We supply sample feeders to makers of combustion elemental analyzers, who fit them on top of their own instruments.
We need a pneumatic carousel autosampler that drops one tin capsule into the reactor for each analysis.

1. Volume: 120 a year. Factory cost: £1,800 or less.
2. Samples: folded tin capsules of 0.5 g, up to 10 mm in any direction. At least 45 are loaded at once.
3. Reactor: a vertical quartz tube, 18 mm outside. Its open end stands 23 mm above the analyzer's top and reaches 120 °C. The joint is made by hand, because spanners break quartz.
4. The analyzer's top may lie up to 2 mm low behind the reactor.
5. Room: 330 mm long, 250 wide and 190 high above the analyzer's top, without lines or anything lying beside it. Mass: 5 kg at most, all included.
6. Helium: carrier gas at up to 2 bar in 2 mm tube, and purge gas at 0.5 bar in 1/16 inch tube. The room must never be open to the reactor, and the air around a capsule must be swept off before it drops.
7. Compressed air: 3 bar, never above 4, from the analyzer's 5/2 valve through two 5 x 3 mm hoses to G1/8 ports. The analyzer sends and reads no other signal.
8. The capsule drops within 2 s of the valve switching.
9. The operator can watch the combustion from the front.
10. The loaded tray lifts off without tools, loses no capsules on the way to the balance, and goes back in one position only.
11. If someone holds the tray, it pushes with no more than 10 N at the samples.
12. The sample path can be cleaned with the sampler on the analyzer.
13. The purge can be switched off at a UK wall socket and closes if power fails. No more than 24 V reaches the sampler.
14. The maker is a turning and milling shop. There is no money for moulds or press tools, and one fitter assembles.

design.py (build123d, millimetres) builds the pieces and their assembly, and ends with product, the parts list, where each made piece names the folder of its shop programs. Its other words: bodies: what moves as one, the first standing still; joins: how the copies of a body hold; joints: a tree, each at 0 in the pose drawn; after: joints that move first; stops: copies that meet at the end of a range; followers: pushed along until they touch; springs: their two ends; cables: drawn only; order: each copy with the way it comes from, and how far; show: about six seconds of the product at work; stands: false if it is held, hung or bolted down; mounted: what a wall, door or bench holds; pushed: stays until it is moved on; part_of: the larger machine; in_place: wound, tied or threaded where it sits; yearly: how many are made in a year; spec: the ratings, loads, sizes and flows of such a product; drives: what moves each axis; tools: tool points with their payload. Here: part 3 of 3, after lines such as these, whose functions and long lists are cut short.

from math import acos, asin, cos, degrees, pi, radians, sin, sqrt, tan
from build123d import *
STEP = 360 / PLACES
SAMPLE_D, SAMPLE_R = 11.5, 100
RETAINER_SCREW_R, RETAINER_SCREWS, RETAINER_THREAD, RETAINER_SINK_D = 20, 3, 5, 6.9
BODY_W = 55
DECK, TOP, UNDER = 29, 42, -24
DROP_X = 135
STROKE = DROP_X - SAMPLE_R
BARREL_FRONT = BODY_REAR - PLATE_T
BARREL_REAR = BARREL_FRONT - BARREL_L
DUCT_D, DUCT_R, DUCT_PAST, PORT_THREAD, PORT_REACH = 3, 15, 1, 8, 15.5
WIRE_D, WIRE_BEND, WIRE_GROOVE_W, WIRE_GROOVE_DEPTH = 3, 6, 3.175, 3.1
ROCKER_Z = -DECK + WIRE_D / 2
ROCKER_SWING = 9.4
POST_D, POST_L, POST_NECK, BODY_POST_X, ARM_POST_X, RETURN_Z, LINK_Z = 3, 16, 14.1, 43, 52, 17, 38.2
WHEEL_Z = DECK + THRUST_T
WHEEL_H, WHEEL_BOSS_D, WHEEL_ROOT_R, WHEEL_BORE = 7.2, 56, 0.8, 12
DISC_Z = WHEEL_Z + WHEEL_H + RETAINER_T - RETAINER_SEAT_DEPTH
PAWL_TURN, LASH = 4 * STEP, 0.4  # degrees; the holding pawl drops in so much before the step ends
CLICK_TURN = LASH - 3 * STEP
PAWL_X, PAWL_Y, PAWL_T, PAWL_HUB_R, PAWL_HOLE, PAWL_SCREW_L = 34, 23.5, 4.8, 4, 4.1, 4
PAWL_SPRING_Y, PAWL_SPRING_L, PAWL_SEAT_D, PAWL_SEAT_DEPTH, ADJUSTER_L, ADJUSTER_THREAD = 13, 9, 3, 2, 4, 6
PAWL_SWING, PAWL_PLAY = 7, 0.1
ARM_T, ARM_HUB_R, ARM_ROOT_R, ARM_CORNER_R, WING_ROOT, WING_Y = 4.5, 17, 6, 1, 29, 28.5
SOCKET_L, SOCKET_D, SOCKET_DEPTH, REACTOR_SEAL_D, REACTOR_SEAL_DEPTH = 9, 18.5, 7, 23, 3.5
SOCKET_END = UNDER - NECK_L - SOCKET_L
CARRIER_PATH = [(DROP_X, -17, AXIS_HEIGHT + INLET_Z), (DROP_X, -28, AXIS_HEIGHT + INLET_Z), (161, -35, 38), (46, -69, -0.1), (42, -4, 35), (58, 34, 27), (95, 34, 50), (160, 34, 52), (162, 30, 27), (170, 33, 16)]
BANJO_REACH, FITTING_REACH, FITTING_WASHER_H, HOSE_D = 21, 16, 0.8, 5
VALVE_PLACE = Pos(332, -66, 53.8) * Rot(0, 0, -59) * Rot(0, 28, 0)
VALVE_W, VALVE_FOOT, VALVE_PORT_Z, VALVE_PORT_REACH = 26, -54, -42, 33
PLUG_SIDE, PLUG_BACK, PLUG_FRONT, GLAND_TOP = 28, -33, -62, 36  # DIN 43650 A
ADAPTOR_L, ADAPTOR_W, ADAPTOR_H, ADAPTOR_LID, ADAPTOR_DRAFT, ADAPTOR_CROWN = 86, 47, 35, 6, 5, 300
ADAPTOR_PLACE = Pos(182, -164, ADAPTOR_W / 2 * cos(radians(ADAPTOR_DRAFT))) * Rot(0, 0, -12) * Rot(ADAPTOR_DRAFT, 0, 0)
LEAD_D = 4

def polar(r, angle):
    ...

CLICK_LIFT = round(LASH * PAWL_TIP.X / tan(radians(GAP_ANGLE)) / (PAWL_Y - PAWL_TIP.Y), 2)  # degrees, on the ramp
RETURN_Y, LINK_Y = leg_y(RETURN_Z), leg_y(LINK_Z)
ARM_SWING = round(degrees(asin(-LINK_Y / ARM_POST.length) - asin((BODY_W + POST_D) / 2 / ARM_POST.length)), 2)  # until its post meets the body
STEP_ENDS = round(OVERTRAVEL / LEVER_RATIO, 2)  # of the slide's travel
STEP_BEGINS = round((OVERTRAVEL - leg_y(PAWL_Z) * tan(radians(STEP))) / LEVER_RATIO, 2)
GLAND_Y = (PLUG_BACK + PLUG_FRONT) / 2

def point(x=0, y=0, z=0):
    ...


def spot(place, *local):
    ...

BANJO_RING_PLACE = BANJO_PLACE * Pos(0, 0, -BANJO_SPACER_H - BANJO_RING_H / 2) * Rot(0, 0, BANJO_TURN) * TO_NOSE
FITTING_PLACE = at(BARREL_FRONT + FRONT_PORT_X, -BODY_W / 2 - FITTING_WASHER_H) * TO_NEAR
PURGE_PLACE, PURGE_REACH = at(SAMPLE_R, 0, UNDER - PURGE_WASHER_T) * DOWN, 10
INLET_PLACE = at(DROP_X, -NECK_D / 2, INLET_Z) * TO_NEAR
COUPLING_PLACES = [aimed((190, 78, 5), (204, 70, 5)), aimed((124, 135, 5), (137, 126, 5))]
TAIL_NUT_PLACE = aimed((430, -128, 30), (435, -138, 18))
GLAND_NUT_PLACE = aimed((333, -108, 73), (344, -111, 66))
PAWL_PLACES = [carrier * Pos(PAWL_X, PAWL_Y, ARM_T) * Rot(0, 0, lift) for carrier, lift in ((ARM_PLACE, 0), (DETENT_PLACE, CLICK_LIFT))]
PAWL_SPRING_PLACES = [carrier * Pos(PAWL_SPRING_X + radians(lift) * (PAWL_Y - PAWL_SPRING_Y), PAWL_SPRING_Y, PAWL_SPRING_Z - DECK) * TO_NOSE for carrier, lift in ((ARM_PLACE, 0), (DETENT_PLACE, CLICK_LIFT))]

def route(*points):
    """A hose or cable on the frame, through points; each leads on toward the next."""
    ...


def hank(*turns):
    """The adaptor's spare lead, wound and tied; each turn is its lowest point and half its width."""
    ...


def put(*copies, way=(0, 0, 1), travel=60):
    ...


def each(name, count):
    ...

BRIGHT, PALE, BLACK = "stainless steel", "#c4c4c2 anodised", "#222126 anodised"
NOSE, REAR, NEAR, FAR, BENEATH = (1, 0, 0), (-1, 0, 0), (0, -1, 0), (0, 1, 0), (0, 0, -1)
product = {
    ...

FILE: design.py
    "joins": [
        # Grooved pins in drilled holes
        ["Stop pin-1", "Body-1", "press"], ["Spring post-1", "Body-1", "press"], ["Spring post-2", "Pawl arm-1", "press"],
        # Retaining compound
        ["Throat-1", "Body-1", "glue"], ["Plate key-1", "Body-1", "glue"], ["Wheel bush-1", "Ratchet wheel-1", "glue"], ["Driving pin-1", "Ratchet wheel-1", "glue"],
        # Thread lock, of a grade that hand tools undo
        ["Piston-1", "Piston rod-1", "glue"], ["Slide pin-1", "Slide-1", "glue"], ["Spindle-1", "Body-1", "glue"], *[[leg, "Body-1", "glue"] for leg in each("Leg", 2)],
        ["Pawl screw-1", "Pawl arm-1", "glue"], ["Pawl adjuster-1", "Pawl arm-1", "glue"], ["Pawl screw-2", "Detent block-1", "glue"], ["Pawl adjuster-2", "Detent block-1", "glue"],
        ["Plate retainer-1", "Ratchet wheel-1", "rests"], ["Carrier union-1", "Drop tube-1", "solder"],
        ["Carrier tube-1", "Carrier union-1", "crimp"], ["Carrier nut-1", "Carrier tube-1", "crimp"],  # ferrules, swaged by their nuts
    ],
    "joints": [
        {"name": "slide", "type": "slide", "on": "frame", "moves": "slide", "at": point(SAMPLE_R), "axis": [1, 0, 0], "range": [0, STROKE]},
        {"name": "rocker", "type": "hinge", "on": "frame", "moves": "rocker", "at": point(0, -BODY_W / 4, ROCKER_Z), "axis": [0, 1, 0], "range": [0, ROCKER_SWING]},
        {"name": "arm", "type": "hinge", "on": "frame", "moves": "arm", "at": point(z=DECK + ARM_T / 2), "axis": [0, 0, 1], "range": [0, ARM_SWING]},
        {"name": "pawl", "type": "hinge", "on": "arm", "moves": "pawl", "at": list(spot(PAWL_PLACES[0], 0, 0, PAWL_T / 2)), "axis": [0, 0, 1], "range": [0, PAWL_SWING]},
        # The parked slide locks it; otherwise it turns all round, but only this way
        {"name": "carousel", "type": "hinge", "on": "frame", "moves": "carousel", "at": point(z=WHEEL_Z + WHEEL_H / 2), "axis": [0, 0, -1], "after": {"slide": STROKE}},
        {"name": "detent", "type": "hinge", "on": "frame", "moves": "detent", "at": list(spot(PAWL_PLACES[1], 0, 0, PAWL_T / 2)), "axis": [0, 0, 1], "range": [-CLICK_LIFT, PAWL_SWING - CLICK_LIFT]},
    ],
    "stops": [
        {"joint": "slide", "at": 0, "between": ["Piston rod-1", "Stop stud-1"]},
        {"joint": "slide", "at": STROKE, "between": ["Piston-1", "Front plate-1"]},
        {"joint": "rocker", "at": ROCKER_SWING, "between": ["Rocker-1", "Stop pin-1"]},
        {"joint": "arm", "at": 0, "between": ["Pawl-1", "Detent block-1"]},
        {"joint": "arm", "at": ARM_SWING, "between": ["Spring post-2", "Body-1"]},
    ],
    "followers": [
        {"joint": "rocker", "between": ["Rocker-1", "Slide pin-1"], "toward": 1},
        {"joint": "arm", "between": ["Pawl arm-1", "Rocker-1"], "toward": -1},
        {"joint": "pawl", "between": ["Pawl-1", "Ratchet wheel-1"], "toward": -1},
        {"joint": "carousel", "between": ["Ratchet wheel-1", "Pawl-1"], "pushed": True},
        {"joint": "detent", "between": ["Pawl-2", "Ratchet wheel-1"], "toward": -1},
    ],
    "springs": [
        {"copy": "Return spring-1", "from": ["rocker", point(WIRE_D / 2, RETURN_Y, RETURN_Z)], "to": ["frame", point(BODY_POST_X - POST_D / 2, RETURN_Y, RETURN_Z)]},
        {"copy": "Overload spring-1", "from": ["rocker", point(WIRE_D / 2, LINK_Y, LINK_Z)], "to": ["arm", point(ARM_POST_X - POST_D / 2, LINK_Y, LINK_Z)]},
        {"copy": "Pawl spring-1", "from": ["pawl", list(spot(PAWL_SPRING_PLACES[0], 0, 0, 0))], "to": ["arm", list(spot(PAWL_SPRING_PLACES[0], 0, 0, PAWL_SPRING_L))]},
        {"copy": "Pawl spring-2", "from": ["detent", list(spot(PAWL_SPRING_PLACES[1], 0, 0, 0))], "to": ["frame", list(spot(PAWL_SPRING_PLACES[1], 0, 0, PAWL_SPRING_L))]},
    ],
    "drives": [{"joint": "slide", "by": ["Barrel-1", "Piston-1"], "rated": 343, "peak": 457, "speed": 27}],
    "tools": [{"on": "Slide-1", "at": point(SAMPLE_R), "payload_kg": 0.0005}, {"on": "Carousel-1", "at": point(SAMPLE_R, 0, DISC_Z), "payload_kg": 0.025}],
    # Air, 3 bar: the analyzer's 5/2 valve feeds the banjo (feed stroke) and the straight fitting (return); without power it parks the slide.
    # Helium: carrier gas through the 2 mm tube into the drop tube; purge gas through the solenoid valve and a capillary to the pocket.
    # 24 V, 0.5 A: from the plug-in adaptor (230 V) by its two-core lead to the valve's plug and coil (8 W, 0.33 A), which holds the purge open. There is no board or sensor.
    "cables": [
        {"d": HOSE_D, "finish": "#0a7fd0 plastic", "through": route(spot(FITTING_PLACE, 0, 0, FITTING_REACH), spot(FITTING_PLACE, 0, 0, FITTING_REACH + 5), (-16, -63, 72), (-6, -80, 60), (11, -99, 42), (42, -113, 24), (82, -119, 14), (140, -109, 12), (204, -76, 16),
                                                                    (246, -35, 24), (256, -4, 30), (243, 30, 26), (224, 55, 10), spot(COUPLING_PLACES[0], 0, 0, FITTING_REACH + 6), spot(COUPLING_PLACES[0], 0, 0, FITTING_REACH))},
        {"d": HOSE_D, "finish": "#0a7fd0 plastic", "through": route(spot(BANJO_RING_PLACE, 0, 0, BANJO_REACH), spot(BANJO_RING_PLACE, 0, 0, BANJO_REACH + 3), (-50, -31, 31), (-18, -35, 24), (24, -40, 15), (68, -50, 7), (99, -60, 4), (121, -57, 4), (144, -37, 8),
                                                                    (162, -14, 16), (180, 20, 16), (176, 75, 8), spot(COUPLING_PLACES[1], 0, 0, FITTING_REACH + 8), spot(COUPLING_PLACES[1], 0, 0, FITTING_REACH))},
        {"d": 1.6, "finish": BRIGHT, "through": route(spot(PURGE_PLACE, 0, 0, PURGE_REACH - 6), spot(PURGE_PLACE, 0, 0, PURGE_REACH + 1), (108, 8, 36), (128, 17, 42), (150, 8, 44), (167, -11, 40), (186, -23, 38), (212, -47, 26), (236, -68, 15), (262, -72, 16),
                                                      spot(VALVE_PLACE, 0, -VALVE_PORT_REACH - 8, VALVE_PORT_Z), spot(VALVE_PLACE, 0, -VALVE_PORT_REACH, VALVE_PORT_Z))},
        {"d": 1.6, "finish": BRIGHT, "through": route(spot(VALVE_PLACE, 0, VALVE_PORT_REACH, VALVE_PORT_Z), spot(VALVE_PLACE, 0, VALVE_PORT_REACH + 8, VALVE_PORT_Z), (385, -48, 29), (402, -86, 40), (414, -109, 44), spot(TAIL_NUT_PLACE, 0, 0, -12), spot(TAIL_NUT_PLACE, 0, 0, 0))},
        {"d": LEAD_D, "finish": "black rubber", "through": route(spot(VALVE_PLACE, 0, GLAND_Y, GLAND_TOP), spot(VALVE_PLACE, 0, GLAND_Y, GLAND_TOP + 4), (311, -105, 88), *[spot(GLAND_NUT_PLACE, 0, 0, z) for z in (-11, -4.5, 14)], *hank(((283, -100, 2), 14), ((303, -124, 2), 15), ((316, -134, 6), 13), ((303, -137, 2), 19), ((314, -146, 2), 14)), (350, -134, 28), (326, -156, 10), (285, -178, 16),
                                                              spot(ADAPTOR_PLACE, ADAPTOR_L / 2 + 26, -12, 0), spot(ADAPTOR_PLACE, ADAPTOR_L / 2 + 17, -12, 0))},
        {"d": 2, "finish": "black plastic", "through": route((356, -116, 50), (347, -104, 56), (337, -107, 53), (335, -117, 46), (327, -121, 43), (292, -98, 22), (242, -76, 1))},  # the tie round the hank
    ],
    "order": [
        {"put": ["Body-1"]},
        put("Throat-1"), put("Plate key-1"), put("Window seal-1"), put("Window-1"), put("Window cushion-1"), put("Window retainer-1"), put("Mirror plug-1"), put("Mirror screw-1", way=NEAR),
        {"group": "piston", "steps": [{"put": ["Piston-1"]}, {"put": ["Piston seal-1"], "in_place": "opened"}]},
        {"group": "drive", "steps": [{"put": ["Front plate-1"]}, put("Rod seal-1", way=NOSE), put("Rod bush-1", way=NOSE), put("Barrel seal-1", way=REAR), put("Piston rod-1", way=NOSE, travel=90),
                                     {"put": ["Rod end seal-1"], "in_place": "opened"}, put("@piston", way=REAR)]},
        put("@drive", way=REAR), put("Barrel-1", way=REAR),
        {"group": "cap", "steps": [{"put": ["Rear cap-1"]}, put("Barrel seal-2", way=NOSE)]},
        put("@cap", way=REAR), put(*each("Tie screw", 4), way=REAR, travel=90),
        put("Stop stud-1", way=REAR), put("Stud seal-1", "Stud washer-1", way=REAR), put("Stud nut-1", way=REAR),
        {"group": "slide", "steps": [{"put": ["Slide-1"]}, {"put": each("Slide seal", 3), "in_place": "opened"}]},
        put("@slide", way=NOSE, travel=200), put("Slide pin-1", way=NEAR), put("Pin guard-1", way=NEAR), put(*each("Guard screw", 2), way=NEAR),
        put("Rocker-1", way=BENEATH, travel=70), put("Rocker cover-1", way=BENEATH), put(*each("Cover screw", 2), way=BENEATH), put("Stop pin-1", "Spring post-1", way=NEAR),
        put("Return spring-1", way=NEAR), put("Spindle-1"), put("Thrust washer-1", travel=70),
        {"group": "arm", "steps": [{"put": ["Pawl arm-1"]}, put("Spring post-2", way=BENEATH)]},
        put("@arm", travel=70), put("Overload spring-1"),
        {"group": "wheel", "steps": [{"put": ["Ratchet wheel-1"]}, put("Wheel bush-1"), put("Driving pin-1")]},
        put("@wheel", travel=70), put("Wheel clip-1", way=REAR), put("Detent block-1"), put(*each("Detent screw", 2)), put(*each("Pawl", 2)), put(*each("Pawl screw", 2)),
        *[put(f"{name}-{k + 1}", way=polar(1, turn), travel=20) for k, turn in enumerate((PAWL_TURN, CLICK_TURN)) for name in ("Pawl spring", "Pawl adjuster")],
        put("Purge washer-1", way=BENEATH), put("Purge union-1", way=BENEATH),
        {"group": "drop tube", "steps": [{"put": ["Drop tube-1"]}, put("Carrier union-1", way=NEAR), {"put": ["Drop tube seal-1"], "in_place": "opened"}]},
        put("@drop tube", way=BENEATH), put("Reactor seal-1", way=BENEATH), put("Pressure washer-1", way=BENEATH), put("Reactor nut-1", way=BENEATH),
        put(*each("Leg", 2), way=BENEATH), put(*each("Foot", 2), way=BENEATH),
        {"group": "carrier line", "steps": [{"put": ["Carrier tube-1"]}, put("Carrier nut-1", way=(Vector(CARRIER_PATH[-1]) - Vector(CARRIER_PATH[-2])).normalized(), travel=20)]},
        {"put": ["@carrier line"], "path": [[0, -7, 0], [0, 0, -70]]},
        put(*each("Bracket", 2), way=BENEATH, travel=90), put(*each("Bracket screw", 4)[:2], way=NEAR), put(*each("Bracket screw", 4)[2:], way=FAR),
        put("Fitting washer-1", way=NEAR), put("Air fitting-1", way=NEAR), put("Banjo spacer-1", "Banjo ring-1", "Banjo washer-1", "Banjo bolt-1", way=BENEATH),
        {"group": "disc", "steps": [{"put": ["Plate retainer-1"]}, put("Floor plate-1"), put("Plate catch-1"), put("Catch spring-1"), put("Carousel-1"), put(*each("Retainer screw", RETAINER_SCREWS), way=BENEATH)]},
        put("@disc"),
        put("Valve body-1", "Valve coil-1", "Valve plug-1", "Valve plug screw-1", travel=100), put("Adaptor-1", *each("Mains pin", 2)), put(*each("Hose coupling", 2), "Purge nut-1", way=FAR), put("Gland ring-1"), put("Gland washer-1", way=NEAR), put("Gland nut-1", way=NOSE),
    ],
    "show": [move for k in (1, 2) for move in ({"move": {"slide": STROKE}, "seconds": 1}, {"move": {"slide": STEP_BEGINS}, "seconds": 1.9},
                                               {"move": {"slide": STEP_ENDS, "carousel": k * STEP}, "seconds": 0.35}, {"move": {"slide": 0}, "seconds": 0.15})],
    "spec": {
        "grams": 3940,
        "volts": 24,
        "watts": 8,
        "mates": [["Front plate-1", "G1/8"], ["Rear cap-1", "G1/8"]],
        "loads": [{"in": "Barrel-1", "bar": 4}, {"in": "Drop tube-1", "bar": 2}],
        "work": [{"drive": "slide", "by": "fluid", "out": "slide", "travel": STROKE, "newtons": 180, "rated": 343}],
        "flows": [
            {"of": "air", "bar": 4, "in": list(spot(BANJO_RING_PLACE, 0, 0, BANJO_REACH - 2)), "out": point(BARREL_REAR + 0.5, 0, DUCT_R), "bore": 1.2},
            {"of": "air", "bar": 4, "in": list(spot(FITTING_PLACE, 0, 0, FITTING_REACH - 2)), "out": point(BARREL_FRONT - STROKE / 2, 0, DUCT_R), "bore": 2},
            {"of": "helium", "bar": 2, "in": list(spot(INLET_PLACE, 0, 0, 0)), "out": point(DROP_X, 0, SOCKET_END + SOCKET_DEPTH + 1), "bore": 0.8},
            {"of": "helium", "bar": 0.5, "in": list(spot(PURGE_PLACE, 0, 0, 2)), "out": point(SAMPLE_R, 0, TOP - 2), "open": {"slide": 0}, "shut": {"slide": STROKE}, "bore": 0.8},
            # The capsule's way: into the pocket, and from there into the reactor
            {"of": "helium", "bar": 0.5, "in": point(SAMPLE_R, 0, TOP - 2), "out": point(SAMPLE_R), "bore": SAMPLE_D},
            {"of": "helium", "bar": 2, "in": point(DROP_X), "out": point(DROP_X, 0, SOCKET_END + SOCKET_DEPTH + 1), "open": {"slide": STROKE}, "bore": SAMPLE_D},
        ],
    },
}
